We need a compact double-acting air cylinder that keeps its tool from turning. It's for customers who build small assembly machines and clamp, lift or press parts in tight stations. Plan on 5,000 a year of this size: 32 mm bore, 20 mm stroke. It runs on filtered air, normally 6 bar and at most 10, and must shift a 338 N load outward at 6 bar. It should also carry a 3 kg tool at up to 500 mm/s and stop it at both ends with nothing added outside. With 0.5 N m on the tool, first one way and then the other, it may turn 0.2 degrees in all. The stations leave 60 x 60 mm across the body and 90 mm of length when retracted, fittings not counted. Keep it under 550 g, because some of these ride on moving arms.

The interfaces are fixed. The back bolts up with M6 on a 32 mm square and locates on a 6 mm pin, 4 mm deep. Some people will instead run two M4 bolts right through from the front before the tool goes on. Tools use a 17 mm centring register, two M5 screws and two 5 mm dowels, the last four on a 28 mm circle. Both air ports are G1/8 on one side, for fittings with a 13 mm sealing ring and 15 mm across the corners. Position switches clamp into slots 5.4 mm wide at the mouth, 6.5 mm inside and 5 mm deep; customers want a choice of sides. Ports must arrive clean and open without a tool.

We're a machining shop for pneumatic parts. One fitter builds these at a bench with hand tools, simple fixtures and an arbor press. Outside moulders work for us, but only with plain two-part moulds, no sliding cores.

# The design

**What the tool asks of the cylinder**

A 32 mm bore has 804 mm² of area, so 6 bar pushes with 483 N and 10 bar with 804 N. The 338 N load uses 70% of the push at 6 bar and leaves the rest for friction and back pressure. One plain piston is enough.

The hard case is the end of the stroke. A 3 kg tool at 500 mm/s carries 0.5 x 3 x 0.5² = 0.375 J, and the moving parts bring that to about 0.4 J. The air keeps pushing meanwhile. The side load is 29 N at the tool face with the rod fully out.

**Stopping the turn inside 60 mm**

A flatted or square piston rod would need no extra parts. But 0.04 mm of play at a 6 mm radius is already 0.38 degrees, and such a rod is hard to seal. One guide rod beside a round piston rod adds two plays: 0.08 / 22.6 gives 0.20 degrees, with nothing left for tolerance. Guides outside the body need about 14 mm on each side for bush and wall, which makes 78 mm.

I put two 6 mm guide rods inside the body, on one diagonal of the 32 mm mounting square. They stand 45.3 mm apart and join the piston rod in a yoke. Their play gives 0.04 / 22.6 = 0.10 degrees in all. At 0.5 N m each rod takes 11 N over 26 mm of free length and bends 0.005 mm, another 0.014 degrees each way.

The other diagonal stays free for the screws that hold the front cap.

**Fitting the length**

The body is a 37 mm barrel between two 14 mm caps, 65 mm in all. The yoke adds 10 mm and its retracted gap 6 mm, so the cylinder is 81 mm long retracted and 101 mm extended. The piston is 8 mm long and the buffers' faces stand 28 mm apart, which leaves the 20 mm stroke. At full stroke 17 mm of each guide rod is still in the body. Retracted, the rods stop 2 mm short of the rear screws.

**Carrying the tool on a short base**

The piston rod is 303 stainless, ground to 11.96 mm, in a 12 mm sintered bronze bush. The second support is a PTFE band on the piston. Extended, only 17 mm separates the bush's front edge from the band. If the piston rod takes the tool alone, the moment at the bush is 29.4 x 41.4 = 1.2 N m, or 7 MPa in the rod. The band then carries about 71 N. The piston rod's plays alone would let the tool face dip by about 0.14 mm. That is the price of the short body. If the guide rods take the weight first, they see 29.4 x 36 / (2 x 20.8) = 25 MPa. A tool whose centre lies further out adds to all of these.

**Absorbing the knock**

Adjustable air cushions would need length and screws in both caps. I use a polyurethane ring, 5 mm high, snapped into each cap. At 10 bar I estimate 0.9 to 1 mm of squeeze and 2.5 kN, so rod and screws are rated for 3 kN. Rod and yoke meet under an M6 screw set to 8 kN, and so do rod and piston. About 5 kN should remain after settling, so neither joint opens. At the rod's flats 75 mm² is left around the M6 thread, which gives 40 MPa at 3 kN. The rod's end face presses on about 62 mm² of the yoke: 8,000 / 62 = 129 MPa, or 177 when a rearward knock adds 3 kN. Its shoulder has only 49.5 mm² on the piston disc, and the same knock makes that 11,000 / 49.5 = 222 MPa. 6061-T6 yields at about 275 MPa, so it stands both.

**One screw that holds and mounts**

The M6 mounting threads and the cap screws want the same corners. A hollow M10x1 screw does both jobs: it clamps the cap, carries M6 inside, and lets an M4 bolt pass. Four hold the rear cap. Two hold the front one, at 1.5 kN each in a 3 kN knock against 5 kN of preload. The M6 starts 4.2 mm below the face, so mounting screws must be that much longer. At two rear corners the hollow screw also vents a guide rod's channel, though a mounting screw leaves only the play in thread and bush for that.

**Sealing and sensing in an 8 mm piston**

The piston is two like aluminium discs with a ring magnet between them; steel discs would short its field. Each disc has a bonded nitrile lip, so no lip is clamped in the joint. An O-ring at the middle seals the rod's end. The magnet's rim is 7.5 mm from the slot floors, and three sides carry two slots each.

At the front, one polyurethane ring both wipes and seals. It goes in from behind, and the rod bush closes its seat.

**Getting air past the bush**

In the rear cap a 3 mm drilling meets a central recess, which also clears the piston screw's head. At 500 mm/s the air moves there at 402,000 / 7.07 mm/s, or 57 m/s. In the front cap the bush blocks that path, so a curved slot runs from the port into the space beside the buffer. Notches in the buffers pass air to the whole piston face at either end.

**Making 5,000 a year**

Six undercut slots per body would be slow to mill, so the barrel is sawn from a hollow 6063 extrusion, then bored, honed and anodised. Caps and yoke are slices of one solid 6061 profile, turned and milled. Barrel, caps and yoke weigh about 280 g; in steel, 2.9 times as dense, they would reach 0.8 kg. The 30,000 hollow screws a year suit cold heading. Rods come from ground bar. Buffers, rod seals and port plugs are injection moulded and piston lips are moulded onto their discs, all in two-part moulds. Bushes, band, magnet, O-rings and small screws are bought.

**Building it at one bench**

1. Stack the piston on its rod and slide it into the barrel through a sleeve.
2. Fit seal, bushes, buffer and O-ring to the front cap, pass it over the rod, with a cone covering the flats, and fit its two screws.
3. Give the rear cap its buffer and O-ring, and fit it with its four screws.
4. Screw the guide rods to the yoke, feed them into their bushes, and fit the yoke screw with the piston fully back.

A 4 mm fork on the rod's flats takes the 9 N m, so the guides don't. For service, a blade through a hollow rear screw holds a guide rod by its slot. The yoke must come off before a 10 mm key reaches the front cap's screws. The machine supplies valve, throttles and hoses; there are no cables of our own.

**Check against the brief**

- Bore 32, stroke 20: met.
- 338 N outward at 6 bar: met by area, 483 N available; friction to be tested. The return pull is 415 N.
- 3 kg at 500 mm/s: to be tested. The piston lips have about 1.1 mm before they reach the cap, and a soft batch of buffers could use all of it. Each must take 0.4 + 0.8 x 1.1 = 1.3 J within that travel, so a least hardness has to be set from this before release.
- Turn within 0.2 degrees: met on nominal sizes, about 0.13 degrees, or 0.16 with the bushes at the top of H7. That leaves 0.016 mm for the guide rods' tolerance, which is still to be set; measure the first pieces.
- 60 x 60 mm and 90 mm: met, 50 x 51.5 mm and 81 mm.
- 550 g: met by estimate, about 470 g. The prop, 29 g, comes off before the cylinder runs.
- 10 bar: the barrel's thinnest pressure wall, 1.6 mm at a thread behind the end chamfers, sees 1 x 16 / 1.63 = 10 MPa, and 6063-T6 yields at about 170. Leak tightness to be tested.
- Mounting, M4 through-bolts and ports: met. Each M4 bolt needs an 8 mm washer, as its 7 mm head barely covers the 6.6 mm mouth of the M6 thread. The 13 mm sealing ring ends right at the joint with the barrel, so a wider seat will not lie wholly on the cap. The fitting's 15 mm corners clear the barrel's bevelled pad by 0.4 mm.
- Tool face: met, with a limit. The yoke screw's head lies 0.9 mm below it, so a deeper centring boss must be hollow.
- Switches: slots met on the barrel; along the caps they are 4.8 mm deep, so a switch that reaches there may stand 0.2 mm proud. Switching to be tested.
- Clean ports: met with pull-out plugs, hold to be tested.
- Two-part moulds: no sliding cores, if the plug's 0.2 mm ribs and the rod seal's 0.45 mm inner undercut strip off; the moulders must confirm it.
- One bench: met for tools. At 20 minutes each, 5,000 take 1,667 hours, about a fitter's year; the build time isn't shown and must be measured.

Two matters stay with the machine. The gap behind the yoke closes from 26 to 6 mm and needs a guard. With the air vented, only seal friction holds the tool. Where the cylinder lifts, the machine must have a pilot-operated check valve, with a manual release, right at the port whose air holds the tool up. A valve alone isn't enough for anyone who works beneath the tool, so each cylinder comes with a prop: 50 mm of 25 x 20 mm 6061 bar, slotted at both ends. With the tool on top and the cylinder at full stroke, it slips over the piston rod into the 26 mm gap, and the tool can sink 1 mm instead of 20. If 10 bar returns on the pull side, 691 + 29 = 720 N presses on about 300 mm², or 2.4 MPa. The prop's outer end stands about 9 mm clear of the body, so fingers stay out of the gap. That is 34 mm from the axis, where a 60 mm station leaves 30, and the prop goes in from the side: station and guard must open there, with 50 mm free beside the body. The buyer still has to say whether the stations can. It can't hold a tool that hangs below the cylinder: let that down to full stroke before anyone reaches under it, so that it has nowhere left to fall.

design.py (build123d, millimetres) builds the pieces and their assembly, and ends with product, the parts list, where each made piece names the folder of its shop programs. Its other words: bodies: what moves as one, the first standing still; joins: how the copies of a body hold; joints: a tree, each at 0 in the pose drawn; stops: copies that meet at the end of a range; cables: drawn only; order: each copy with the way it comes from, and how far; show: about six seconds of the product at work; beside: lies by the product; in_place: wound, tied or threaded where it sits; yearly: how many are made in a year; spec: the ratings, loads, sizes and flows of such a product; drives: what moves each axis; tools: tool points with their payload.

FILE: design.py
"""Guided compact pneumatic cylinder, double-acting: bore 32, stroke 20, standing fully extended.

Every piece of the cylinder is built along its own Z, which is the bore's axis; the ports look toward its -X.
"""
import math

from build123d import *

# Seals and O-rings are drawn as moulded, into what they press on, and the grease is left out

# The cylinder as a whole
BORE = 32
STROKE = 20
ROD_NOMINAL, GUIDE_NOMINAL = 12, 6
BODY_SIDE = 50
BODY_LENGTH = 65
CAP_LENGTH = 14
BARREL_LENGTH = BODY_LENGTH - 2 * CAP_LENGTH
YOKE_GAP = 6  # between yoke and front cap, retracted
CORNER_PITCH = 32  # the square of mounting threads and guide rods
CORNER = CORNER_PITCH / 2
GUIDE_CORNERS = [(CORNER, CORNER), (-CORNER, -CORNER)]
SCREW_CORNERS = [(-CORNER, CORNER), (CORNER, -CORNER)]
ALL_CORNERS = GUIDE_CORNERS + SCREW_CORNERS  # four screws hold the rear cap
RUNNING_PLAY = 0.04  # comes off the rods and spigots
EDGE_BREAK = 0.3
LEAD_IN = 0.5

# The two extruded profiles: hollow for the barrel, solid and slightly smaller for caps and yoke
CAP_SIDE = 49.6
PAD_HEIGHT = 1.5
PAD_STOCK = 0.3  # on the solid profile, faced off to seat the fittings
PAD_TOP = 18
PAD_ROOT = 19.5
SLOT_PITCH = 9  # slots for 8-series proximity switches
SLOT_MOUTH = 5.4
SLOT_WIDTH = 6.5
SLOT_FLOOR = 20  # from the axis
SLOT_SHOULDER = 23.2
SLOT_LIP = 23.9
PROFILE_RADIUS = 0.4

# Threads: major diameter, pitch, tap drill
M4 = (4, 0.7, 3.3)
M5 = (5, 0.8, 4.2)
M6 = (6, 1, 5)
M10_FINE = (10, 1, 9)
G_EIGHTH = (9.728, 0.907, 8.8)  # ISO 228 G1/8
DRILL_POINT = 140  # degrees
THREAD_MOUTH = 0.1  # chamfer in the rods' thin ends
TAP_ROOM = 3  # pitches of drilled hole beyond a blind thread
TAP_LEAD = 3  # pitches at a tap's tip that cut no full thread

# Barrel
BARREL_LEAD_ANGLE = 30
BORE_LEAD = 0.6  # long, for lips and O-rings
PAD_BEVEL = 2  # long, at each end: the pad stays under the fitting's seat within 15 across the port
BARREL_THREAD = 15

# Collar screws: they hold the caps, and their inner M6 mounts the cylinder
COLLAR_D = 15
COLLAR_HEIGHT = 6.8
COLLAR_SOCKET = 10  # twelve-point, for a 10 mm hexagon key
COLLAR_SOCKET_DEPTH = 4
COLLAR_MOUTH_D, COLLAR_MOUTH_DEPTH = 12.4, 0.7  # countersunk
COLLAR_ROUND = 0.8  # on the head's rim
COLLAR_SHANK = 19
COLLAR_THREAD = 16
COLLAR_NECK = M10_FINE[0] - 0.65 * M10_FINE[1]  # the blank that the thread is rolled from
COLLAR_FILLET = 0.4
MOUNT_THREAD = 14

# Both caps
SEAT_D = 15.8
SEAT_DEPTH = 7
SEAT_RIM = 0.2  # chamfer
SEAT_LIP = 12.5  # from the axis; beyond it the thin corner is cut away
COLLAR_CLEARANCE = 10.5
SPIGOT_D = BORE - RUNNING_PLAY
SPIGOT_LENGTH = 3
CAP_OVERALL = CAP_LENGTH + SPIGOT_LENGTH
ORING_BORE, ORING_CORD = 29, 1.5
ORING_GROOVE_D, ORING_GROOVE_WIDTH = 29.6, 2  # at the spigot's root; 20% squeeze
WELL_D, WELL_DEPTH = 27, 3.5  # takes the buffer, with room for it to bulge
WELL_FLOOR = CAP_OVERALL - WELL_DEPTH
CATCH_D, CATCH_WIDTH = 28, 1.1  # undercut at the well's floor, for the buffer's lugs
PORT_FACE = CAP_SIDE / 2 + PAD_HEIGHT
PORT_FROM_END = 7.5  # a G1/8 fitting's 13 mm sealing ring lies wholly on the cap's faced pad
PORT_MOUTH = 0.15  # chamfer
PORT_THREAD = 8  # of full ISO 228 thread
PORT_TAPPED = PORT_THREAD + TAP_LEAD * G_EIGHTH[1]
PORT_DRILLED = 14
AIRWAY_D = 3

# Front cap: one stepped bore, open to the rear, for the rod seal and then the rod bush
WIPER_OPENING = 14.5
SEAL_GROOVE_D = 17
SEAL_GROOVE_START, SEAL_GROOVE_END = 1, 5  # the rod bush closes it
AIRWAY_RADIUS, AIRWAY_WIDTH, AIRWAY_ARC = 12.65, 2.5, 30  # a curved slot from the port into the well, beside the buffer
AIRWAY_DEPTH = 7  # from the spigot's face
GUIDE_CLEARANCE = 7

# Rear cap
REAR_RECESS_D, REAR_RECESS_DEPTH = 16, 11  # air recess, with room for the piston screw
REAR_AIRWAY_END = REAR_RECESS_D / 2 - 1
CENTRING_D, CENTRING_DEPTH = 6, 4  # 6 H9

# Yoke
YOKE_THICKNESS = 10
YOKE_FLAT = 24.5  # from the axis, where the pad is milled off
YOKE_RECESS_D, YOKE_RECESS_DEPTH = 17, 6.5  # 17 H9 centres the tool
YOKE_SCREW_HOLE = 6.6  # lets the piston rod find its own place on the yoke's flat back
GUIDE_HEAD_D, GUIDE_HEAD_DEPTH = 8, 2.5
GUIDE_SCREW_HOLE = 4.3
ACCESS_D = 9  # passes an M4 through-bolt and its key to the hollow collar screws behind
TOOL_CIRCLE = 28
TOOL_DOWEL = 5  # 5 H8
TOOL_OFFSET = TOOL_CIRCLE / 2 * math.cos(math.radians(45))
TOOL_THREADS = [(-TOOL_OFFSET, TOOL_OFFSET), (TOOL_OFFSET, -TOOL_OFFSET)]
TOOL_DOWELS = [(TOOL_OFFSET, TOOL_OFFSET), (-TOOL_OFFSET, -TOOL_OFFSET)]
GUIDE_SEAT_DEPTH = 4  # 6 H8: the seats locate the guide rods and take their side load

# Piston: two like halves, measured from the plane between them
DISC_THICKNESS, DISC_HOLE = 4, 8
DISC_EDGE = 0.2  # chamfer
DISC_VEE = 1.45  # the two discs' chamfers form the O-ring's groove: 19% squeeze
PISTON_ORING_BORE = 7.5  # seals the pilot against both discs
MAGNET_D, MAGNET_BORE, MAGNET_THICKNESS = 25, 19, 3  # about 9 mT in the switch slots
MAGNET_PLAY = 0.1  # on each side, for its glue
NEST_D, NEST_BORE, NEST_DEPTH = MAGNET_D + 2 * MAGNET_PLAY, MAGNET_BORE - 2 * MAGNET_PLAY, MAGNET_THICKNESS / 2 + MAGNET_PLAY
BAND_SEAT_D, BAND_WIDTH, BAND_GAP = 29, 2.5, 1.5  # the guide band is the piston's bearing in the bore
BAND_PLAY, BAND_END_PLAY = 0.06, 0.1
FLANGE_D, FLANGE_THICKNESS = 31.2, 0.8  # keeps the band in place, and backs the lip
FLANGE_START = (BAND_WIDTH + BAND_END_PLAY) / 2
FLANGE_END = FLANGE_START + FLANGE_THICKNESS
DISC_FACE_D = 27  # lands on the buffer
RUBBER_SKIN = 0.7  # over the disc's step and flange
PISTON_LIP_THICKNESS, PISTON_LIP_END = 0.7, 4.1
PISTON_SQUEEZE = 0.4  # of the lip, the only rubber that touches the bore: 14% of its section
LIP_R = BORE / 2 + PISTON_SQUEEZE

# Buffers: 0.4 J and the push of 10 bar press one in by a fifth, 1 mm, while the lips still stand clear of the spigot
BUFFER_HEIGHT = (BODY_LENGTH - STROKE) / 2 - WELL_FLOOR - DISC_THICKNESS
BUFFER_D, BUFFER_BORE, BUFFER_DRAFT = 25.5, 18.6, 0.6
BUFFER_NOTCHES, NOTCH_WIDTH, NOTCH_DEPTH = 4, 2, 0.8  # air passes them to the whole piston face
BUFFER_LUGS, LUG_WIDTH, LUG_HEIGHT, LUG_R = 4, 2, 1, 13.9  # they snap 0.4 behind the well's wall

# Rods
ROD_D = ROD_NOMINAL - RUNNING_PLAY
GUIDE_D = GUIDE_NOMINAL - RUNNING_PLAY
YOKE_BACK_HOLES = [(GUIDE_CORNERS, GUIDE_NOMINAL), (SCREW_CORNERS, ACCESS_D), (TOOL_THREADS, M5[0]), (TOOL_DOWELS, TOOL_DOWEL)]
ROD_LENGTH = YOKE_GAP + STROKE + WELL_FLOOR + BUFFER_HEIGHT
ROD_PILOT_D = DISC_HOLE - RUNNING_PLAY
ROD_PILOT_LENGTH = 2 * DISC_THICKNESS - 0.3  # ends short of the screw's flange, so that it clamps the discs
ROD_LEAD, ROD_LEAD_ANGLE = 0.8, 20  # for the rod seal's lips
PILOT_BORE = 6.2  # the screw passes the thin pilot, and bites in the rod's full section
PILOT_LEAD, PILOT_LEAD_ANGLE = 0.5, 30  # for the piston's O-ring
ROD_FLATS, ROD_FLATS_LENGTH = 10, 4.5  # for a 10 mm fork, 4 thick; they stay outside the wiper
ROD_THREAD = 13  # tapped behind the pilot, for the piston screw
NOSE_THREAD = 12  # of full thread, past the yoke screw's tip
NOSE_TAPPED = NOSE_THREAD + TAP_LEAD * M6[1]
GUIDE_INSIDE = 17  # left in the body at full stroke
GUIDE_LENGTH = GUIDE_SEAT_DEPTH + YOKE_GAP + STROKE + GUIDE_INSIDE
GUIDE_THREAD = 7  # of full thread, past the guide screw's tip
GUIDE_TAPPED = GUIDE_THREAD + TAP_LEAD * M4[1]
GUIDE_SEAT_EDGE = 0.15
GUIDE_SLOT_WIDTH, GUIDE_SLOT_DEPTH = 0.8, 1.2  # a 0.8 x 4 blade holds the rod by its free end, for service through the hollow collar screw

# Rod seal with wiper, measured from the front cap's face
WIPER_TIP, WIPER_TIP_R, WIPER_ROOT_R = -0.2, 6.6, 7.1
WIPER_SQUEEZE = 0.25
LIP_THICKNESS = 0.8
LIP_SQUEEZE = 0.3  # of each lip: together 19% of the section
SEAL_RELIEF = 0.15  # the heel stands clear of rod and groove
SEAL_HEEL_END, SEAL_END = 2.7, 4.6
SEAL_LIP_EDGE = SEAL_END - EDGE_BREAK

# Bought pieces
ROD_BUSH_D, ROD_BUSH_LENGTH, ROD_BUSH_EDGE = 18, 12, 0.4  # ISO 2795
GUIDE_BUSH_D, GUIDE_BUSH_LENGTH = 10, 10  # ISO 2795
ROD_BUSH_PRESS, GUIDE_BUSH_PRESS = 0.04, 0.03  # oversize as sold, for H7 seats; the bores are drawn as they are once pressed in, H7
BUSH_STOP = SEAL_GROOVE_END + ROD_BUSH_EDGE  # a 45 degree cone leads the seal in, and stops the bush by its chamfer
BUSH_STOP_START = BUSH_STOP - (ROD_BUSH_D - SEAL_GROOVE_D) / 2
YOKE_SCREW_LENGTH, GUIDE_SCREW_LENGTH, PISTON_SCREW_LENGTH = 16, 10, 16  # each engages 1.3 diameters or more
HEX_FLATS, HEX_HEIGHT = 10, 4  # ISO 4017 M6
BUTTON_D, BUTTON_HEIGHT, BUTTON_KEY = 7.6, 2.2, 2.5  # ISO 7380 M4
BOLT_FLANGE_D, BOLT_FLANGE_EDGE, BOLT_HEAD_HEIGHT = 14.2, 1.1, 6.6  # DIN 6921 M6
WASHER_D, WASHER_BORE, WASHER_THICKNESS = 12, 6.4, 1.6  # ISO 7089 M6

# Transport plug for a G1/8 port, measured from the middle plane of its straps
PLUG_WALL = 0.9
PLUG_D, PLUG_CROWN_D, PLUG_CROWN = 16, 6.5, 1.5
PLUG_STEM_D, PLUG_STEM_LENGTH = 9.2, 8.5  # at its root; it wedges in the thread
PLUG_RIB, PLUG_RIB_PITCH, PLUG_RIB_COUNT, PLUG_LAST_RIB = 0.2, 1.6, 3, 7.5
PLUG_TAPER, PLUG_DRAFT = 3, 0.5  # degrees, outside and inside
PLUG_LOOP_WIDTH, PLUG_WINDOW, PLUG_WINDOW_LENGTH = 11.5, 6.5, 18.8
PLUG_BLEND = 1  # where the straps meet cap and bar
PLUG_BAR_D, PLUG_BAR_LENGTH, PLUG_BAR_END, PLUG_BAR_AT = 3.4, 12.5, 1, 22
PLUGS_LIE = [(-53.5, 8.5, 15), (-50.5, 23, 15)]
PLUG_LEAN, PLUG_DROOP = 63, 4

# Service prop: flat bar that straddles the piston rod and keeps the yoke from sinking
PROP_HEIGHT = YOKE_GAP + STROKE - 1  # 1 of play, to slip it in at full stroke
PROP_LENGTH, PROP_WIDTH = 50, 20  # passes between the guide rods
PROP_SLOT, PROP_SLOT_DEPTH = 14, 22  # clears the wiper's tip
PROP_LIES = (-70, -18, 0)

# Stations along the bore, from the front cap's face
AXIS_HEIGHT = BODY_SIDE / 2
YOKE_BACK = -YOKE_GAP - STROKE
TOOL_FACE = YOKE_BACK - YOKE_THICKNESS
YOKE_WASHER_FACE = TOOL_FACE + YOKE_RECESS_DEPTH - WASHER_THICKNESS
PISTON_MIDDLE = WELL_FLOOR + BUFFER_HEIGHT + DISC_THICKNESS
ORING_MIDDLE = CAP_LENGTH + ORING_GROOVE_WIDTH / 2

UP = (Align.CENTER, Align.CENTER, Align.MIN)
DOWN = (Align.CENTER, Align.CENTER, Align.MAX)


def tan(degrees):
    return math.tan(math.radians(degrees))


def point_length(d):
    """How far a drill's point runs beyond the full diameter."""
    return d / 2 / tan(DRILL_POINT / 2)


def drilled_depth(thread, depth):
    return depth + TAP_ROOM * thread[1]


def profile_corners(side, pad):
    """The outline of an extrusion as (x, y, radius): slots on three sides, the port pad on the fourth."""
    half = side / 2
    flank = [(SLOT_MOUTH / 2, half), (SLOT_MOUTH / 2, SLOT_LIP), (SLOT_WIDTH / 2, SLOT_SHOULDER), (SLOT_WIDTH / 2, SLOT_FLOOR)]
    slot = flank + [(-u, v) for u, v in reversed(flank)]
    slotted = [(middle + u, v) for middle in (SLOT_PITCH / 2, -SLOT_PITCH / 2) for u, v in slot]
    padded = [(PAD_ROOT / 2, half), (PAD_TOP / 2, half + pad), (-PAD_TOP / 2, half + pad), (-PAD_ROOT / 2, half)]
    corners = []
    for (c, s), face in (((1, 0), slotted), ((0, 1), padded), ((-1, 0), slotted), ((0, -1), slotted)):
        points = [(half, half, half - CORNER)] + [(u, v, PROFILE_RADIUS) for u, v in face]
        corners += [(u * c - v * s, u * s + v * c, radius) for u, v, radius in points]
    return corners


def profile(side, pad):
    corners = profile_corners(side, pad)
    with BuildSketch() as section:
        with BuildLine():
            FilletPolyline([(x, y) for x, y, _ in corners], radius=[r for _, _, r in corners], close=True)
        make_face()
    return section.sketch


def barrel_profile():
    return profile(BODY_SIDE, PAD_HEIGHT)


def solid_profile():
    return profile(CAP_SIDE, PAD_HEIGHT + PAD_STOCK)


def turned(points):
    """A solid of revolution about Z from its half section, given as (radius, z)."""
    with BuildPart(mode=Mode.PRIVATE) as solid:
        with BuildSketch(Plane.XZ):
            with BuildLine():
                Polyline(points, close=True)
            make_face()
        revolve(axis=Axis.Z)
    return solid.part


def hole(steps, mouth=0.0, point=False):
    """The room of a stepped hole that runs from z = 0 along +Z; steps are (diameter, depth)."""
    first = steps[0][0] / 2
    points, z = [(0, 0)] + [(first + mouth, 0)] * bool(mouth), mouth
    for d, depth in steps:
        points += [(d / 2, z), (d / 2, depth)]
        z = depth
    return turned(points + [(0, z + point * point_length(steps[-1][0]))])


def blind_thread(thread, depth):
    return hole([(thread[0], depth), (thread[2], drilled_depth(thread, depth))], THREAD_MOUTH, point=True)


def from_front(spots=((0, 0),), z=0):
    return [Location((x, y, z)) for x, y in spots]


def from_behind(z, spots=((0, 0),)):
    return [Location((x, y, z), (180, 0, 0)) for x, y in spots]


def make_barrel():
    """z = 0 is the front end."""
    lead, bevel, pad = BORE_LEAD * tan(BARREL_LEAD_ANGLE), PAD_BEVEL * tan(BARREL_LEAD_ANGLE), -BODY_SIDE / 2 - PAD_HEIGHT
    with BuildPart() as barrel:
        extrude(barrel_profile(), amount=BARREL_LENGTH)
        with BuildSketch(Plane.XZ):  # the bevels that clear the fittings' hexagons
            Polygon((pad, 0), (pad + bevel, 0), (pad, PAD_BEVEL), align=None)
            Polygon((pad, BARREL_LENGTH), (pad, BARREL_LENGTH - PAD_BEVEL), (pad + bevel, BARREL_LENGTH), align=None)
        extrude(amount=PAD_ROOT / 2, both=True, mode=Mode.SUBTRACT)
        bore = [(BORE / 2 + lead, 0), (BORE / 2, BORE_LEAD), (BORE / 2, BARREL_LENGTH - BORE_LEAD), (BORE / 2 + lead, BARREL_LENGTH)]
        add(turned([(0, 0), *bore, (0, BARREL_LENGTH)]), mode=Mode.SUBTRACT)
        with Locations(*ALL_CORNERS):  # screw channels; two of them also take the guide rods
            Cylinder(M10_FINE[2] / 2, BARREL_LENGTH, align=UP, mode=Mode.SUBTRACT)
        thread = hole([(M10_FINE[0], BARREL_THREAD)], EDGE_BREAK)
        with Locations(*from_front(SCREW_CORNERS), *from_behind(BARREL_LENGTH, ALL_CORNERS)):
            add(thread, mode=Mode.SUBTRACT)
    return barrel.part


def from_pad():
    return Location((-PORT_FACE, 0, PORT_FROM_END), (0, 90, 0))


def cap_blank(corners):
    """What both caps share: spigot, O-ring groove, buffer's well, port, and the collar screws' seats. z = 0 is the outer face."""
    spigot, floor, groove_end = SPIGOT_D / 2, ORING_GROOVE_D / 2, CAP_LENGTH + ORING_GROOVE_WIDTH
    with BuildPart() as cap:
        extrude(solid_profile(), amount=CAP_LENGTH)
        split(bisect_by=Plane.YZ.offset(-PORT_FACE), keep=Keep.TOP)
        add(turned([(0, CAP_LENGTH), (floor, CAP_LENGTH), (floor, groove_end), (spigot, groove_end),
                    (spigot, CAP_OVERALL - EDGE_BREAK), (spigot - EDGE_BREAK, CAP_OVERALL), (0, CAP_OVERALL)]))
        well = hole([(WELL_D, WELL_DEPTH - CATCH_WIDTH), (CATCH_D, WELL_DEPTH)], LEAD_IN)
        with Locations(*from_behind(CAP_OVERALL)):
            add(well, mode=Mode.SUBTRACT)
        with BuildSketch():  # each seat opens through its corner
            for x, y in corners:
                with Locations((x, y)):
                    Circle(SEAT_D / 2)
                with Locations((math.copysign(SEAT_LIP + SEAT_D / 2, x), math.copysign(SEAT_LIP + SEAT_D / 2, y))):
                    Rectangle(SEAT_D, SEAT_D)
        extrude(amount=SEAT_DEPTH, mode=Mode.SUBTRACT)
        outer_face = cap.faces().sort_by(Axis.Z)[0]
        chamfer([edge for edge in outer_face.edges() if any(math.dist(tuple(edge @ 0.5)[:2], corner) < SEAT_D / 2 + 1 for corner in corners)], SEAT_RIM)
        screw_hole = hole([(COLLAR_CLEARANCE, CAP_LENGTH - SEAT_DEPTH)], EDGE_BREAK)
        with Locations(*from_front(corners, SEAT_DEPTH)):
            add(screw_hole, mode=Mode.SUBTRACT)
        port = hole([(G_EIGHTH[0], PORT_TAPPED), (G_EIGHTH[2], PORT_DRILLED)], PORT_MOUTH, point=True)
        with Locations(from_pad()):
            add(port, mode=Mode.SUBTRACT)
    return cap.part


def make_front_cap():
    """Carries the rod seal and all three bushes."""
    opening, groove, seat = WIPER_OPENING / 2, SEAL_GROOVE_D / 2, ROD_BUSH_D / 2
    with BuildPart() as cap:
        add(cap_blank(SCREW_CORNERS))
        add(turned([(0, 0), (opening + EDGE_BREAK, 0), (opening, EDGE_BREAK), (opening, SEAL_GROOVE_START),  # wiper
                    (groove, SEAL_GROOVE_START), (groove, BUSH_STOP_START),  # seal's seat
                    (seat, BUSH_STOP), (seat, WELL_FLOOR - EDGE_BREAK),  # bush's seat, H7
                    (seat + EDGE_BREAK, WELL_FLOOR), (0, WELL_FLOOR)]), mode=Mode.SUBTRACT)
        bush_seat = hole([(GUIDE_BUSH_D, GUIDE_BUSH_LENGTH), (GUIDE_CLEARANCE, CAP_LENGTH)], EDGE_BREAK)
        with Locations(*GUIDE_CORNERS):
            add(bush_seat, mode=Mode.SUBTRACT)
        with BuildSketch(Plane.XY.offset(CAP_OVERALL)):
            SlotArc(Edge.make_circle(AIRWAY_RADIUS, start_angle=180 - AIRWAY_ARC / 2, end_angle=180 + AIRWAY_ARC / 2), AIRWAY_WIDTH)
        extrude(amount=-AIRWAY_DEPTH, mode=Mode.SUBTRACT)
    return cap.part


def make_rear_cap():
    with BuildPart() as cap:
        add(cap_blank(ALL_CORNERS))
        add(hole([(CENTRING_D, CENTRING_DEPTH)], EDGE_BREAK), mode=Mode.SUBTRACT)
        recess = hole([(REAR_RECESS_D, REAR_RECESS_DEPTH - WELL_DEPTH)], EDGE_BREAK)
        with Locations(*from_behind(WELL_FLOOR)):
            add(recess, mode=Mode.SUBTRACT)
        airway = hole([(AIRWAY_D, PORT_FACE - REAR_AIRWAY_END)], point=True)
        with Locations(from_pad()):
            add(airway, mode=Mode.SUBTRACT)
    return cap.part


def make_yoke():
    """z = 0 is the tool face."""
    with BuildPart() as yoke:
        extrude(solid_profile(), amount=YOKE_THICKNESS)
        split(bisect_by=Plane.YZ.offset(-YOKE_FLAT), keep=Keep.TOP)
        holes = [
            ([(0, 0)], hole([(YOKE_RECESS_D, YOKE_RECESS_DEPTH), (YOKE_SCREW_HOLE, YOKE_THICKNESS)], LEAD_IN)),
            (GUIDE_CORNERS, hole([(GUIDE_HEAD_D, GUIDE_HEAD_DEPTH), (GUIDE_SCREW_HOLE, YOKE_THICKNESS)], EDGE_BREAK)),
            (SCREW_CORNERS, hole([(ACCESS_D, YOKE_THICKNESS)], EDGE_BREAK)),
            (TOOL_THREADS, hole([(M5[0], YOKE_THICKNESS)], EDGE_BREAK)),
            (TOOL_DOWELS, hole([(TOOL_DOWEL, YOKE_THICKNESS)], EDGE_BREAK)),
        ]
        for spots, room in holes:
            with Locations(*spots):
                add(room, mode=Mode.SUBTRACT)
        for spots, d in YOKE_BACK_HOLES:  # the guide rods' seats, and the back mouths of the through holes
            room = hole([(d, GUIDE_SEAT_DEPTH)], EDGE_BREAK)
            with Locations(*from_behind(YOKE_THICKNESS, spots)):
                add(room, mode=Mode.SUBTRACT)
    return yoke.part


def socket_outline():
    """Two hexagons, 30 degrees apart."""
    radii = [COLLAR_SOCKET / 2 / math.cos(math.radians(angle)) for angle in (30, 15)]
    return [(radii[k % 2] * math.cos(k * math.pi / 12), radii[k % 2] * math.sin(k * math.pi / 12)) for k in range(24)]


def make_collar_screw():
    """z = 0 is the face under the head; the shank points to -Z."""
    head, neck, major = COLLAR_D / 2, COLLAR_NECK / 2, M10_FINE[0] / 2
    thread_start = COLLAR_THREAD - COLLAR_SHANK
    socket_floor = COLLAR_HEIGHT - COLLAR_SOCKET_DEPTH
    with BuildPart() as screw:
        add(turned([(0, COLLAR_HEIGHT), (head, COLLAR_HEIGHT), (head, EDGE_BREAK), (head - EDGE_BREAK, 0),
                    (neck + COLLAR_FILLET, 0), (neck, -COLLAR_FILLET), (neck, thread_start), (major, thread_start),
                    (major, LEAD_IN - COLLAR_SHANK), (major - LEAD_IN, -COLLAR_SHANK), (0, -COLLAR_SHANK)]))
        fillet(screw.faces().sort_by(Axis.Z)[-1].edges(), COLLAR_ROUND)
        with Locations((0, 0, COLLAR_HEIGHT)):
            Cone(COLLAR_SOCKET / 2, COLLAR_MOUTH_D / 2, COLLAR_MOUTH_DEPTH, align=DOWN, mode=Mode.SUBTRACT)
        with BuildSketch(Plane.XY.offset(socket_floor)):
            Polygon(*socket_outline(), align=None)
        extrude(amount=COLLAR_SOCKET_DEPTH, mode=Mode.SUBTRACT)
        bore = hole([(M6[0], MOUNT_THREAD), (M6[2], socket_floor + COLLAR_SHANK)], EDGE_BREAK)  # open right through: it vents the guide rod's channel
        with Locations(*from_behind(socket_floor)):
            add(bore, mode=Mode.SUBTRACT)
    return screw.part


def make_piston_rod():
    """z = 0 is the nose."""
    r, lead, pilot, end = ROD_D / 2, ROD_LEAD * tan(ROD_LEAD_ANGLE), ROD_PILOT_D / 2, ROD_LENGTH + ROD_PILOT_LENGTH
    with BuildPart() as rod:
        add(turned([(0, 0), (r - lead, 0), (r, ROD_LEAD), (r, ROD_LENGTH - DISC_EDGE), (r - DISC_EDGE, ROD_LENGTH),
                    (pilot, ROD_LENGTH), (pilot, end - PILOT_LEAD), (pilot - PILOT_LEAD * tan(PILOT_LEAD_ANGLE), end), (0, end)]))
        with BuildSketch():
            with GridLocations(0, ROD_FLATS + r, 1, 2):
                Rectangle(ROD_NOMINAL, r)
        extrude(amount=ROD_FLATS_LENGTH, mode=Mode.SUBTRACT)
        add(blind_thread(M6, NOSE_TAPPED), mode=Mode.SUBTRACT)
        thread = blind_thread(M6, ROD_THREAD)
        pilot_bore = hole([(PILOT_BORE, ROD_PILOT_LENGTH)], THREAD_MOUTH)
        with Locations(*from_behind(ROD_LENGTH)):
            add(thread, mode=Mode.SUBTRACT)
        with Locations(*from_behind(end)):
            add(pilot_bore, mode=Mode.SUBTRACT)
    return rod.part


def make_guide_rod():
    """z = 0 is the end in the yoke."""
    r = GUIDE_D / 2
    with BuildPart() as rod:
        add(turned([(0, 0), (r - GUIDE_SEAT_EDGE, 0), (r, GUIDE_SEAT_EDGE), (r, GUIDE_LENGTH - LEAD_IN), (r - LEAD_IN, GUIDE_LENGTH), (0, GUIDE_LENGTH)]))
        add(blind_thread(M4, GUIDE_TAPPED), mode=Mode.SUBTRACT)
        with Locations((0, 0, GUIDE_LENGTH)):
            Box(GUIDE_SLOT_WIDTH, GUIDE_NOMINAL, GUIDE_SLOT_DEPTH, align=DOWN, mode=Mode.SUBTRACT)
    return rod.part


def make_piston_disc():
    """The core of a piston half: aluminium, which lets the magnet's field out. z = 0 lies against the other half."""
    bore, seat, flange, face = DISC_HOLE / 2, BAND_SEAT_D / 2, FLANGE_D / 2, DISC_FACE_D / 2
    with BuildPart() as disc:
        add(turned([(bore, DISC_VEE), (bore + DISC_VEE, 0), (seat - DISC_EDGE, 0), (seat, DISC_EDGE), (seat, FLANGE_START),  # O-ring's flank, band's seat
                    (flange, FLANGE_START), (flange, FLANGE_END), (face, FLANGE_END),  # flange
                    (face, DISC_THICKNESS - DISC_EDGE), (face - DISC_EDGE, DISC_THICKNESS), (bore + DISC_EDGE, DISC_THICKNESS), (bore, DISC_THICKNESS - DISC_EDGE)]))
        with BuildSketch():  # half of the magnet's nest
            Circle(NEST_D / 2)
            Circle(NEST_BORE / 2, mode=Mode.SUBTRACT)
        extrude(amount=NEST_DEPTH, mode=Mode.SUBTRACT)
    return disc.part


def make_piston_seal():
    """A lip ring in 75 Shore A, bonded to the disc's step and flange."""
    step, flange, floor, top = DISC_FACE_D / 2, FLANGE_D / 2, FLANGE_END + RUBBER_SKIN, DISC_THICKNESS - LEAD_IN
    with BuildPart() as seal:
        add(turned([(step, FLANGE_END), (flange, FLANGE_END), (flange, floor - EDGE_BREAK),  # heel
                    (LIP_R, PISTON_LIP_END - EDGE_BREAK), (LIP_R - EDGE_BREAK, PISTON_LIP_END), (LIP_R - PISTON_LIP_THICKNESS, PISTON_LIP_END),  # lip
                    (flange - PISTON_LIP_THICKNESS, floor), (step + RUBBER_SKIN + DISC_EDGE, floor),  # the pressure gets in here
                    (step + RUBBER_SKIN, top), (step, top)]))
    return seal.part


def make_buffer():
    """An end stop in polyurethane, 95 Shore A. z = 0 lies on the well's floor."""
    inner, outer, draft = BUFFER_BORE / 2, BUFFER_D / 2, BUFFER_HEIGHT * tan(BUFFER_DRAFT)
    with BuildPart() as buffer:
        add(turned([(inner, 0), (outer, 0), (outer - draft, BUFFER_HEIGHT), (inner + draft, BUFFER_HEIGHT)]))
        with BuildSketch():
            Circle(LUG_R)
            with PolarLocations(outer, BUFFER_LUGS, start_angle=180 / BUFFER_LUGS):
                Rectangle(outer - inner, LUG_WIDTH, mode=Mode.INTERSECT)
        extrude(amount=LUG_HEIGHT)
        with BuildSketch(Plane.XY.offset(BUFFER_HEIGHT)):
            with PolarLocations(outer, BUFFER_NOTCHES):
                Rectangle(inner, NOTCH_WIDTH)
        extrude(amount=-NOTCH_DEPTH, mode=Mode.SUBTRACT)
    return buffer.part


def make_rod_seal():
    """Wiper in front, U-cup behind; it goes in wiper first, with its lips trailing. z = 0 is the front cap's face."""
    rod, groove = ROD_NOMINAL / 2, SEAL_GROOVE_D / 2
    inner, outer, middle = rod - LIP_SQUEEZE, groove + LIP_SQUEEZE, (rod + groove) / 2
    with BuildPart() as seal:
        add(turned([(rod - WIPER_SQUEEZE, WIPER_TIP), (WIPER_TIP_R, WIPER_TIP), (WIPER_ROOT_R, SEAL_GROOVE_START / 2), (WIPER_ROOT_R, SEAL_GROOVE_START),  # wiper
                    (groove - SEAL_RELIEF, SEAL_GROOVE_START), (groove - SEAL_RELIEF, SEAL_HEEL_END),  # heel
                    (outer, SEAL_LIP_EDGE), (outer - EDGE_BREAK, SEAL_END), (outer - LIP_THICKNESS, SEAL_END),  # outer lip
                    (middle + EDGE_BREAK, SEAL_HEEL_END), (middle - EDGE_BREAK, SEAL_HEEL_END),  # the pressure gets in here
                    (inner + LIP_THICKNESS, SEAL_END), (inner + EDGE_BREAK, SEAL_END), (inner, SEAL_LIP_EDGE),  # inner lip
                    (rod + SEAL_RELIEF, SEAL_HEEL_END), (rod + SEAL_RELIEF, SEAL_GROOVE_START)]))
    return seal.part


def stem_radius(z):
    return PLUG_STEM_D / 2 + z * tan(PLUG_TAPER)


def make_port_plug():
    """Umbrella cap on a hollow ribbed stem, with a loop to pull it by. The stem points to -Z, the loop to -X."""
    rim, crown, half, tip = PLUG_D / 2, PLUG_CROWN_D / 2, PLUG_WALL / 2, -PLUG_STEM_LENGTH
    ceiling = PLUG_CROWN - PLUG_WALL
    root = ceiling - (ceiling + half) * (PLUG_STEM_D / 2 - crown) / (rim - crown)
    hollow = stem_radius(tip) - PLUG_WALL + PLUG_RIB
    ribs = []
    for k in reversed(range(PLUG_RIB_COUNT)):
        z = k * PLUG_RIB_PITCH - PLUG_LAST_RIB
        ribs += [(stem_radius(z + LEAD_IN), z + LEAD_IN), (stem_radius(z) + PLUG_RIB, z), (stem_radius(z - LEAD_IN), z - LEAD_IN)]
    with BuildPart() as plug:
        with BuildSketch() as loop:  # the two straps
            with Locations((-PLUG_BAR_AT / 2, 0)):
                Rectangle(PLUG_BAR_AT, PLUG_LOOP_WIDTH)
                Rectangle(PLUG_WINDOW_LENGTH, PLUG_WINDOW, mode=Mode.SUBTRACT)
            Circle(rim)
            fillet([corner for corner in loop.vertices() if corner.X > -PLUG_BAR_AT + EDGE_BREAK and abs(corner.Y) > EDGE_BREAK], PLUG_BLEND)
            Circle(rim - LEAD_IN, mode=Mode.SUBTRACT)
        extrude(amount=half, both=True)
        add(turned([(0, PLUG_CROWN), (crown, PLUG_CROWN), (rim, half), (rim, -half), (rim - LEAD_IN, -half), (stem_radius(root), root), *ribs,
                    (stem_radius(tip) - PLUG_RIB, tip), (hollow, tip), (hollow - (ceiling - tip) * tan(PLUG_DRAFT), ceiling), (0, ceiling)]))
        with BuildPart(mode=Mode.PRIVATE) as bar:
            Cylinder(PLUG_BAR_D / 2, PLUG_BAR_LENGTH, rotation=(90, 0, 0))
            fillet(bar.edges().filter_by(GeomType.CIRCLE), PLUG_BAR_END)
        with Locations((-PLUG_BAR_AT, 0)):
            add(bar.part)
    return plug.part


def make_service_prop():
    """Slotted at both ends, so either will do. z = 0 is one of the faces that bear on front cap and yoke."""
    with BuildPart() as prop:
        with BuildSketch():
            Rectangle(PROP_LENGTH, PROP_WIDTH)
            with GridLocations(PROP_LENGTH, 0, 2, 1):
                SlotOverall(2 * PROP_SLOT_DEPTH, PROP_SLOT, mode=Mode.SUBTRACT)
        extrude(amount=PROP_HEIGHT)
        outlines = prop.edges().group_by(Axis.Z)
        chamfer([*outlines[0], *outlines[-1]], EDGE_BREAK)
    return prop.part


def sintered_bush(bore, outside, length, edge):
    with BuildPart() as bush:
        Cylinder(outside / 2, length, align=UP)
        Hole(bore / 2)
        chamfer(bush.edges().filter_by(GeomType.CIRCLE), edge)
    return bush.part


def make_guide_bush():
    return sintered_bush(GUIDE_NOMINAL, GUIDE_BUSH_D + GUIDE_BUSH_PRESS, GUIDE_BUSH_LENGTH, EDGE_BREAK)


def make_rod_bush():
    return sintered_bush(ROD_NOMINAL, ROD_BUSH_D + ROD_BUSH_PRESS, ROD_BUSH_LENGTH, ROD_BUSH_EDGE)


def make_guide_band():
    with BuildPart() as band:
        Cylinder((BORE - BAND_PLAY) / 2, BAND_WIDTH)
        Hole(BAND_SEAT_D / 2)
        with Locations((0, BORE / 2)):
            Box(BAND_GAP, BORE / 2, BAND_WIDTH, mode=Mode.SUBTRACT)
    return band.part


def make_oring():
    with BuildPart() as ring:
        Torus((ORING_BORE + ORING_CORD) / 2, ORING_CORD / 2)
    return ring.part


def make_piston_oring():
    with BuildPart() as ring:
        Torus((PISTON_ORING_BORE + ORING_CORD) / 2, ORING_CORD / 2)
    return ring.part


def make_magnet():
    with BuildPart() as magnet:
        Cylinder(MAGNET_D / 2, MAGNET_THICKNESS)
        Hole(MAGNET_BORE / 2)
        chamfer(magnet.edges().filter_by(GeomType.CIRCLE), EDGE_BREAK)
    return magnet.part


def shank(thread, length):
    r, lead = thread[0] / 2, 0.6 * thread[1]
    return turned([(0, 0), (r, 0), (r, lead - length), (r - lead, -length), (0, -length)])


def hexagon_head(height):
    with BuildPart(mode=Mode.PRIVATE) as head:
        with BuildSketch():
            RegularPolygon(HEX_FLATS / 2, 6, major_radius=False)
        extrude(amount=height)
        add(turned([(0, 0), (HEX_FLATS, 0), (HEX_FLATS, height - (HEX_FLATS / 2 + 0.2) * tan(30)), (HEX_FLATS / 2 - 0.2, height), (0, height)]), mode=Mode.INTERSECT)
    return head.part


def make_yoke_screw():
    with BuildPart() as screw:
        add(hexagon_head(HEX_HEIGHT))
        add(shank(M6, YOKE_SCREW_LENGTH))
    return screw.part


def make_guide_screw():
    r, crown = BUTTON_D / 2, 0.65 * BUTTON_KEY
    with BuildPart() as screw:
        with BuildSketch(Plane.XZ):
            with BuildLine():
                Polyline((crown, BUTTON_HEIGHT), (0, BUTTON_HEIGHT), (0, 0), (r, 0), (r, EDGE_BREAK))
                RadiusArc((r, EDGE_BREAK), (crown, BUTTON_HEIGHT), -r)
            make_face()
        revolve(axis=Axis.Z)
        add(shank(M4, GUIDE_SCREW_LENGTH))
        with BuildSketch(Plane.XY.offset(BUTTON_HEIGHT)):
            RegularPolygon(BUTTON_KEY / 2, 6, major_radius=False)
        extrude(amount=-0.6 * BUTTON_HEIGHT, mode=Mode.SUBTRACT)
    return screw.part


def make_piston_screw():
    flange, root = BOLT_FLANGE_D / 2, HEX_FLATS / 2 - 0.2
    with BuildPart() as screw:
        add(hexagon_head(BOLT_HEAD_HEIGHT))
        add(turned([(0, 0), (flange, 0), (flange, BOLT_FLANGE_EDGE), (root, 2 * BOLT_FLANGE_EDGE), (0, 2 * BOLT_FLANGE_EDGE)]))
        add(shank(M6, PISTON_SCREW_LENGTH))
    return screw.part


def make_washer():
    with BuildPart() as washer:
        Cylinder(WASHER_D / 2, WASHER_THICKNESS, align=UP)
        Hole(WASHER_BORE / 2)
    return washer.part


def rearward(x, corner=(0, 0)):
    """At station x, with the piece's Z toward the rear cap."""
    return Plane((x, corner[0], AXIS_HEIGHT + corner[1]), x_dir=(0, 1, 0), z_dir=(1, 0, 0)).location


def forward(x, corner=(0, 0)):
    """At station x, with the piece's Z toward the yoke."""
    return Plane((x, corner[0], AXIS_HEIGHT + corner[1]), x_dir=(0, 1, 0), z_dir=(-1, 0, 0)).location


def lying(plug, x, y, heading):
    leaning = Rot(0, 0, heading) * Rot(PLUG_LEAN, 0, 0) * Rot(0, 0, PLUG_DROOP)
    return Location((x, y, -(leaning * plug).bounding_box().min.Z)) * leaning


if __name__ == "__main__":
    collar_screw, guide_rod, guide_bush, guide_screw = make_collar_screw(), make_guide_rod(), make_guide_bush(), make_guide_screw()
    disc, piston_seal, buffer, oring, plug = make_piston_disc(), make_piston_seal(), make_buffer(), make_oring(), make_port_plug()
    assembly = Compound(children=[
        rearward(CAP_LENGTH) * make_barrel(),  # Barrel-1
        rearward(0) * make_front_cap(),  # Front cap-1
        forward(BODY_LENGTH) * make_rear_cap(),  # Rear cap-1
        *[forward(SEAT_DEPTH, corner) * collar_screw for corner in SCREW_CORNERS],  # Collar screw
        *[rearward(BODY_LENGTH - SEAT_DEPTH, corner) * collar_screw for corner in ALL_CORNERS],  # Collar screw
        *[rearward(x) * oring for x in (ORING_MIDDLE, BODY_LENGTH - ORING_MIDDLE)],  # O-ring
        rearward(WELL_FLOOR) * buffer,  # Buffer-1
        forward(BODY_LENGTH - WELL_FLOOR) * buffer,  # Buffer-2
        rearward(0) * make_rod_seal(),  # Rod seal-1
        rearward(SEAL_GROOVE_END) * make_rod_bush(),  # Rod bush-1
        *[rearward(0, corner) * guide_bush for corner in GUIDE_CORNERS],  # Guide bush
        rearward(YOKE_BACK) * make_piston_rod(),  # Piston rod-1
        *[way(PISTON_MIDDLE) * disc for way in (forward, rearward)],  # Piston disc
        *[way(PISTON_MIDDLE) * piston_seal for way in (forward, rearward)],  # Piston seal
        rearward(PISTON_MIDDLE) * make_piston_oring(),  # Piston O-ring-1
        rearward(PISTON_MIDDLE) * make_magnet(),  # Magnet-1
        rearward(PISTON_MIDDLE) * make_guide_band(),  # Guide band-1
        rearward(PISTON_MIDDLE + DISC_THICKNESS) * make_piston_screw(),  # Piston screw-1
        rearward(TOOL_FACE) * make_yoke(),  # Yoke-1
        rearward(YOKE_WASHER_FACE) * make_washer(),  # Yoke washer-1
        forward(YOKE_WASHER_FACE) * make_yoke_screw(),  # Yoke screw-1
        *[rearward(YOKE_BACK - GUIDE_SEAT_DEPTH, corner) * guide_rod for corner in GUIDE_CORNERS],  # Guide rod
        *[forward(TOOL_FACE + GUIDE_HEAD_DEPTH, corner) * guide_screw for corner in GUIDE_CORNERS],  # Guide screw
        *[lying(plug, *place) * plug for place in PLUGS_LIE],  # Port plug
        Location(PROP_LIES) * make_service_prop(),  # Service prop-1
    ])


def planned(male, thread, start, end):
    return {"male": male, "d": thread[0], "pitch": thread[1], "from": list(start), "to": list(end)}


WORKING_BAR, HIGHEST_BAR = 6, 10
PISTON_AREA = math.pi * BORE**2 / 4
PUSH, PEAK_PUSH = (round(PISTON_AREA * bar / 10) for bar in (WORKING_BAR, HIGHEST_BAR))
PAYLOAD_KG = 3
KNOCK = 3000  # newtons that the rod and its screws are rated for as the buffers stop it, at the highest pressure
TOOL_POINT = [TOOL_FACE, 0, AXIS_HEIGHT]
FRONT, REAR = [-1, 0, 0], [1, 0, 0]

product = {
    "name": "Guided compact pneumatic cylinder, bore 32, stroke 20",
    "yearly": 5000,
    "pieces": {
        "Barrel": {"folder": "barrel", "material": "aluminium 6063-T6", "finish": "matt anodised aluminium",
                   "threads": [planned(False, M10_FINE, (x, y, 0), (x, y, BARREL_THREAD)) for x, y in SCREW_CORNERS]
                   + [planned(False, M10_FINE, (x, y, BARREL_LENGTH), (x, y, BARREL_LENGTH - BARREL_THREAD)) for x, y in ALL_CORNERS]},
        "Front cap": {"folder": "front_cap", "material": "aluminium 6061-T6", "finish": "anodised aluminium"},
        "Rear cap": {"folder": "rear_cap", "material": "aluminium 6061-T6", "finish": "anodised aluminium"},
        "Yoke": {"folder": "yoke", "material": "aluminium 6061-T6", "finish": "anodised aluminium"},
        "Collar screw": {"folder": "collar_screw", "material": "bolt steel 23MnB4", "finish": "zinc steel",
                         "threads": [planned(True, M10_FINE, (0, 0, COLLAR_THREAD - COLLAR_SHANK), (0, 0, -COLLAR_SHANK))]},
        "Piston rod": {"folder": "piston_rod", "material": "stainless steel 303", "finish": "polished stainless steel"},
        "Guide rod": {"folder": "guide_rod", "material": "stainless steel 303", "finish": "polished stainless steel"},
        "Piston disc": {"folder": "piston_disc", "material": "aluminium 6061-T6", "finish": "anodised aluminium"},
        "Piston seal": {"folder": "piston_seal", "material": "rubber NBR", "finish": "black rubber"},
        "Buffer": {"folder": "buffer", "material": "TPU", "finish": "#d8c9a0 plastic"},
        "Rod seal": {"folder": "rod_seal", "material": "TPU", "finish": "#1f7a5a plastic"},
        "Port plug": {"folder": "port_plug", "material": "LDPE", "finish": "translucent white plastic"},
        "Service prop": {"folder": "service_prop", "material": "aluminium 6061-T6", "finish": "anodised aluminium"},
        "O-ring": {"bought": "ORING 29x1.5", "material": "rubber NBR"},
        "Piston O-ring": {"bought": "ORING 7.5x1.5", "material": "rubber NBR"},
        "Rod bush": {"bought": "sintered bronze bush 12 x 18 x 12", "material": "sintered bronze SINT-A50, oil-soaked", "finish": "bronze", "grams": 11.2},
        "Guide band": {"bought": "piston guide band 32 x 29 x 2.5, split", "material": "PTFE, carbon-filled", "finish": "dark grey plastic", "grams": 0.7},
        "Guide bush": {"bought": "sintered bronze bush 6 x 10 x 10", "material": "sintered bronze SINT-A50, oil-soaked", "finish": "bronze", "grams": 3.32},
        "Magnet": {"bought": "ring magnet 25 x 19 x 3, magnetised along, neodymium", "material": "neodymium", "finish": "nickel", "grams": 4.6},
        "Piston screw": {"bought": "hex flange bolt M6 x 16, class 8.8, zinc plated, DIN 6921", "material": "steel, class 8.8", "finish": "zinc steel", "grams": 8.2,
                         "threads": [planned(True, M6, (0, 0, -2 * M6[1]), (0, 0, -PISTON_SCREW_LENGTH))]},
        "Yoke screw": {"bought": "ISO4017 M6x16", "finish": "zinc steel"},
        "Yoke washer": {"bought": "ISO7089 M6"},
        "Guide screw": {"bought": "ISO7380 M4x10", "finish": "zinc steel"},
    },
    "bodies": {
        "body": ["Barrel-1", "Front cap-1", "Rear cap-1"],
        "slide": ["Piston rod-1", "Piston disc-1", "Piston disc-2", "Piston seal-1", "Piston seal-2", "Piston O-ring-1", "Magnet-1",
                  "Guide band-1", "Piston screw-1", "Yoke-1", "Yoke washer-1", "Yoke screw-1", "Guide rod-1", "Guide rod-2", "Guide screw-1", "Guide screw-2"],
    },
    # All ten screws are set with threadlocker, at about 5 kN (collar), 8 kN (piston, yoke: 9 N m) and 2 kN (guide: 1.5 N m); it is not listed as a join
    "joins": [
        ["Rod bush-1", "Front cap-1", "press"], ["Guide bush-1", "Front cap-1", "press"], ["Guide bush-2", "Front cap-1", "press"],
        ["Buffer-1", "Front cap-1", "snap"], ["Buffer-2", "Rear cap-1", "snap"],
        ["Magnet-1", "Piston disc-1", "glue"],
        ["Piston seal-1", "Piston disc-1", "overmould"], ["Piston seal-2", "Piston disc-2", "overmould"],
    ],
    "joints": [{"name": "stroke", "type": "slide", "on": "body", "moves": "slide", "at": [0, 0, AXIS_HEIGHT], "axis": FRONT, "range": [-STROKE, 0]}],
    # The range ends where the buffers touch; 6 bar presses them 0.2 further at each end
    "stops": [{"joint": "stroke", "at": 0, "between": ["Piston disc-1", "Buffer-1"]},
              {"joint": "stroke", "at": -STROKE, "between": ["Piston disc-2", "Buffer-2"]}],
    # The ratings are those of the push, at 6 and 10 bar; the pull, on the other seal and less the rod's area, is 415 N and 691 N
    "drives": [{"joint": "stroke", "by": ["Barrel-1", "Piston seal-2"], "rated": PUSH, "peak": PEAK_PUSH, "speed": 500, "brake": False}],
    "tools": [{"on": "Yoke-1", "at": TOOL_POINT, "payload_kg": PAYLOAD_KG}],
    # Supply: air at 1 to 10 bar through the two G1/8 ports, from an outside 5/2 valve that vents on an emergency stop.
    # The rear port extends, the front port retracts. Nothing is electric: the magnet trips switches that the user clamps in the slots.
    "cables": [],
    "order": [
        {"put": ["Barrel-1"]},
        {"group": "front half", "steps": [{"put": ["Piston disc-1"]}, {"put": ["Piston seal-1"], "in_place": "poured"}]},
        {"group": "rear half", "steps": [{"put": ["Piston disc-2"]}, {"put": ["Piston seal-2"], "in_place": "poured"}]},
        {"group": "piston", "steps": [
            {"put": ["Piston rod-1"]},
            {"put": ["@front half"], "from": REAR, "travel": 15},
            {"put": ["Piston O-ring-1", "Magnet-1", "Guide band-1"], "from": REAR, "travel": 15},
            {"put": ["@rear half"], "from": REAR, "travel": 15},
            {"put": ["Piston screw-1"], "from": REAR, "travel": 25}]},
        {"put": ["@piston"], "from": FRONT, "travel": 30},  # through a fitting sleeve
        {"group": "front end", "steps": [
            {"put": ["Front cap-1"]},
            {"put": ["Rod seal-1"], "from": REAR, "travel": 20},
            {"put": ["Rod bush-1"], "from": REAR, "travel": 15},
            {"put": ["Buffer-1"], "from": REAR, "travel": 8},
            {"put": ["Guide bush-1", "Guide bush-2"], "from": FRONT, "travel": 15},
            {"put": ["O-ring-1"], "from": REAR, "travel": 8}]},
        {"put": ["@front end"], "from": FRONT, "travel": 50},  # over a cone that covers the flats
        {"put": ["Collar screw-1", "Collar screw-2"], "from": FRONT, "travel": 30},
        {"group": "rear end", "steps": [{"put": ["Rear cap-1"]}, {"put": ["Buffer-2", "O-ring-2"], "from": FRONT, "travel": 8}]},
        {"put": ["@rear end"], "from": REAR, "travel": 15},
        {"put": [f"Collar screw-{n}" for n in (3, 4, 5, 6)], "from": REAR, "travel": 30},
        # The guide screws are tightened on the bench, while a blade holds each rod by its slot
        {"group": "guide", "steps": [
            {"put": ["Yoke-1"]},
            {"put": ["Guide rod-1", "Guide rod-2"], "from": REAR, "travel": 10},
            {"put": ["Guide screw-1", "Guide screw-2"], "from": FRONT, "travel": 20}]},
        {"put": ["@guide"], "from": FRONT, "travel": 50},
        # The yoke screw is tightened with the piston against the rear buffer, while a nest holds the yoke and a fork the rod's flats
        {"group": "yoke fixing", "steps": [{"put": ["Yoke screw-1"]}, {"put": ["Yoke washer-1"], "from": REAR, "travel": 20}]},
        {"put": ["@yoke fixing"], "from": FRONT, "travel": 26},
        {"put": ["Port plug-1", "Port plug-2"], "from": [0, 0, 1], "travel": 30},
        {"put": ["Service prop-1"], "from": [0, 0, 1], "travel": 30},
    ],
    "show": [{"move": {"stroke": to}, "seconds": seconds} for seconds in (1.6, 0.7, 0.7) for to in (-STROKE, 0)],
    "beside": ["Port plug-1", "Port plug-2", "Service prop-1"],
    "spec": {
        "size": [None, None, BODY_SIDE],
        "grams": 470,
        "mates": [["Front cap-1", "G1/8"], ["Rear cap-1", "G1/8"], ["Yoke-1", "M5"], ["Yoke-1", f"PCD {TOOL_CIRCLE}"], ["Collar screw-3", "M6"], ["Rear cap-1", f"holes {CORNER_PITCH}"]],
        "work": [{"drive": "stroke", "by": "fluid", "out": "stroke", "travel": STROKE, "newtons": round(0.7 * PUSH), "rated": PUSH}],  # a moving load takes 70% of the push
        "loads": [{"in": "Barrel-1", "bar": HIGHEST_BAR},
                  {"on": "Yoke-1", "newtons": PEAK_PUSH, "way": REAR, "at": TOOL_POINT},
                  {"on": "Yoke-1", "newtons": KNOCK, "way": FRONT, "at": TOOL_POINT},
                  {"on": "Yoke-1", "newtons": round(9.81 * PAYLOAD_KG), "way": [0, 0, -1], "at": TOOL_POINT}],
        "flows": [
            {"of": "air", "bar": HIGHEST_BAR, "bore": AIRWAY_D, "in": [BODY_LENGTH - PORT_FROM_END, 2 - PORT_FACE, AXIS_HEIGHT], "out": [BODY_LENGTH - CAP_OVERALL + 2, 0, AXIS_HEIGHT]},
            {"of": "air", "bar": HIGHEST_BAR, "bore": AIRWAY_D, "in": [PORT_FROM_END, 2 - PORT_FACE, AXIS_HEIGHT], "out": [CAP_OVERALL + 0.5, -DISC_FACE_D / 2, AXIS_HEIGHT]},
        ],
    },
}
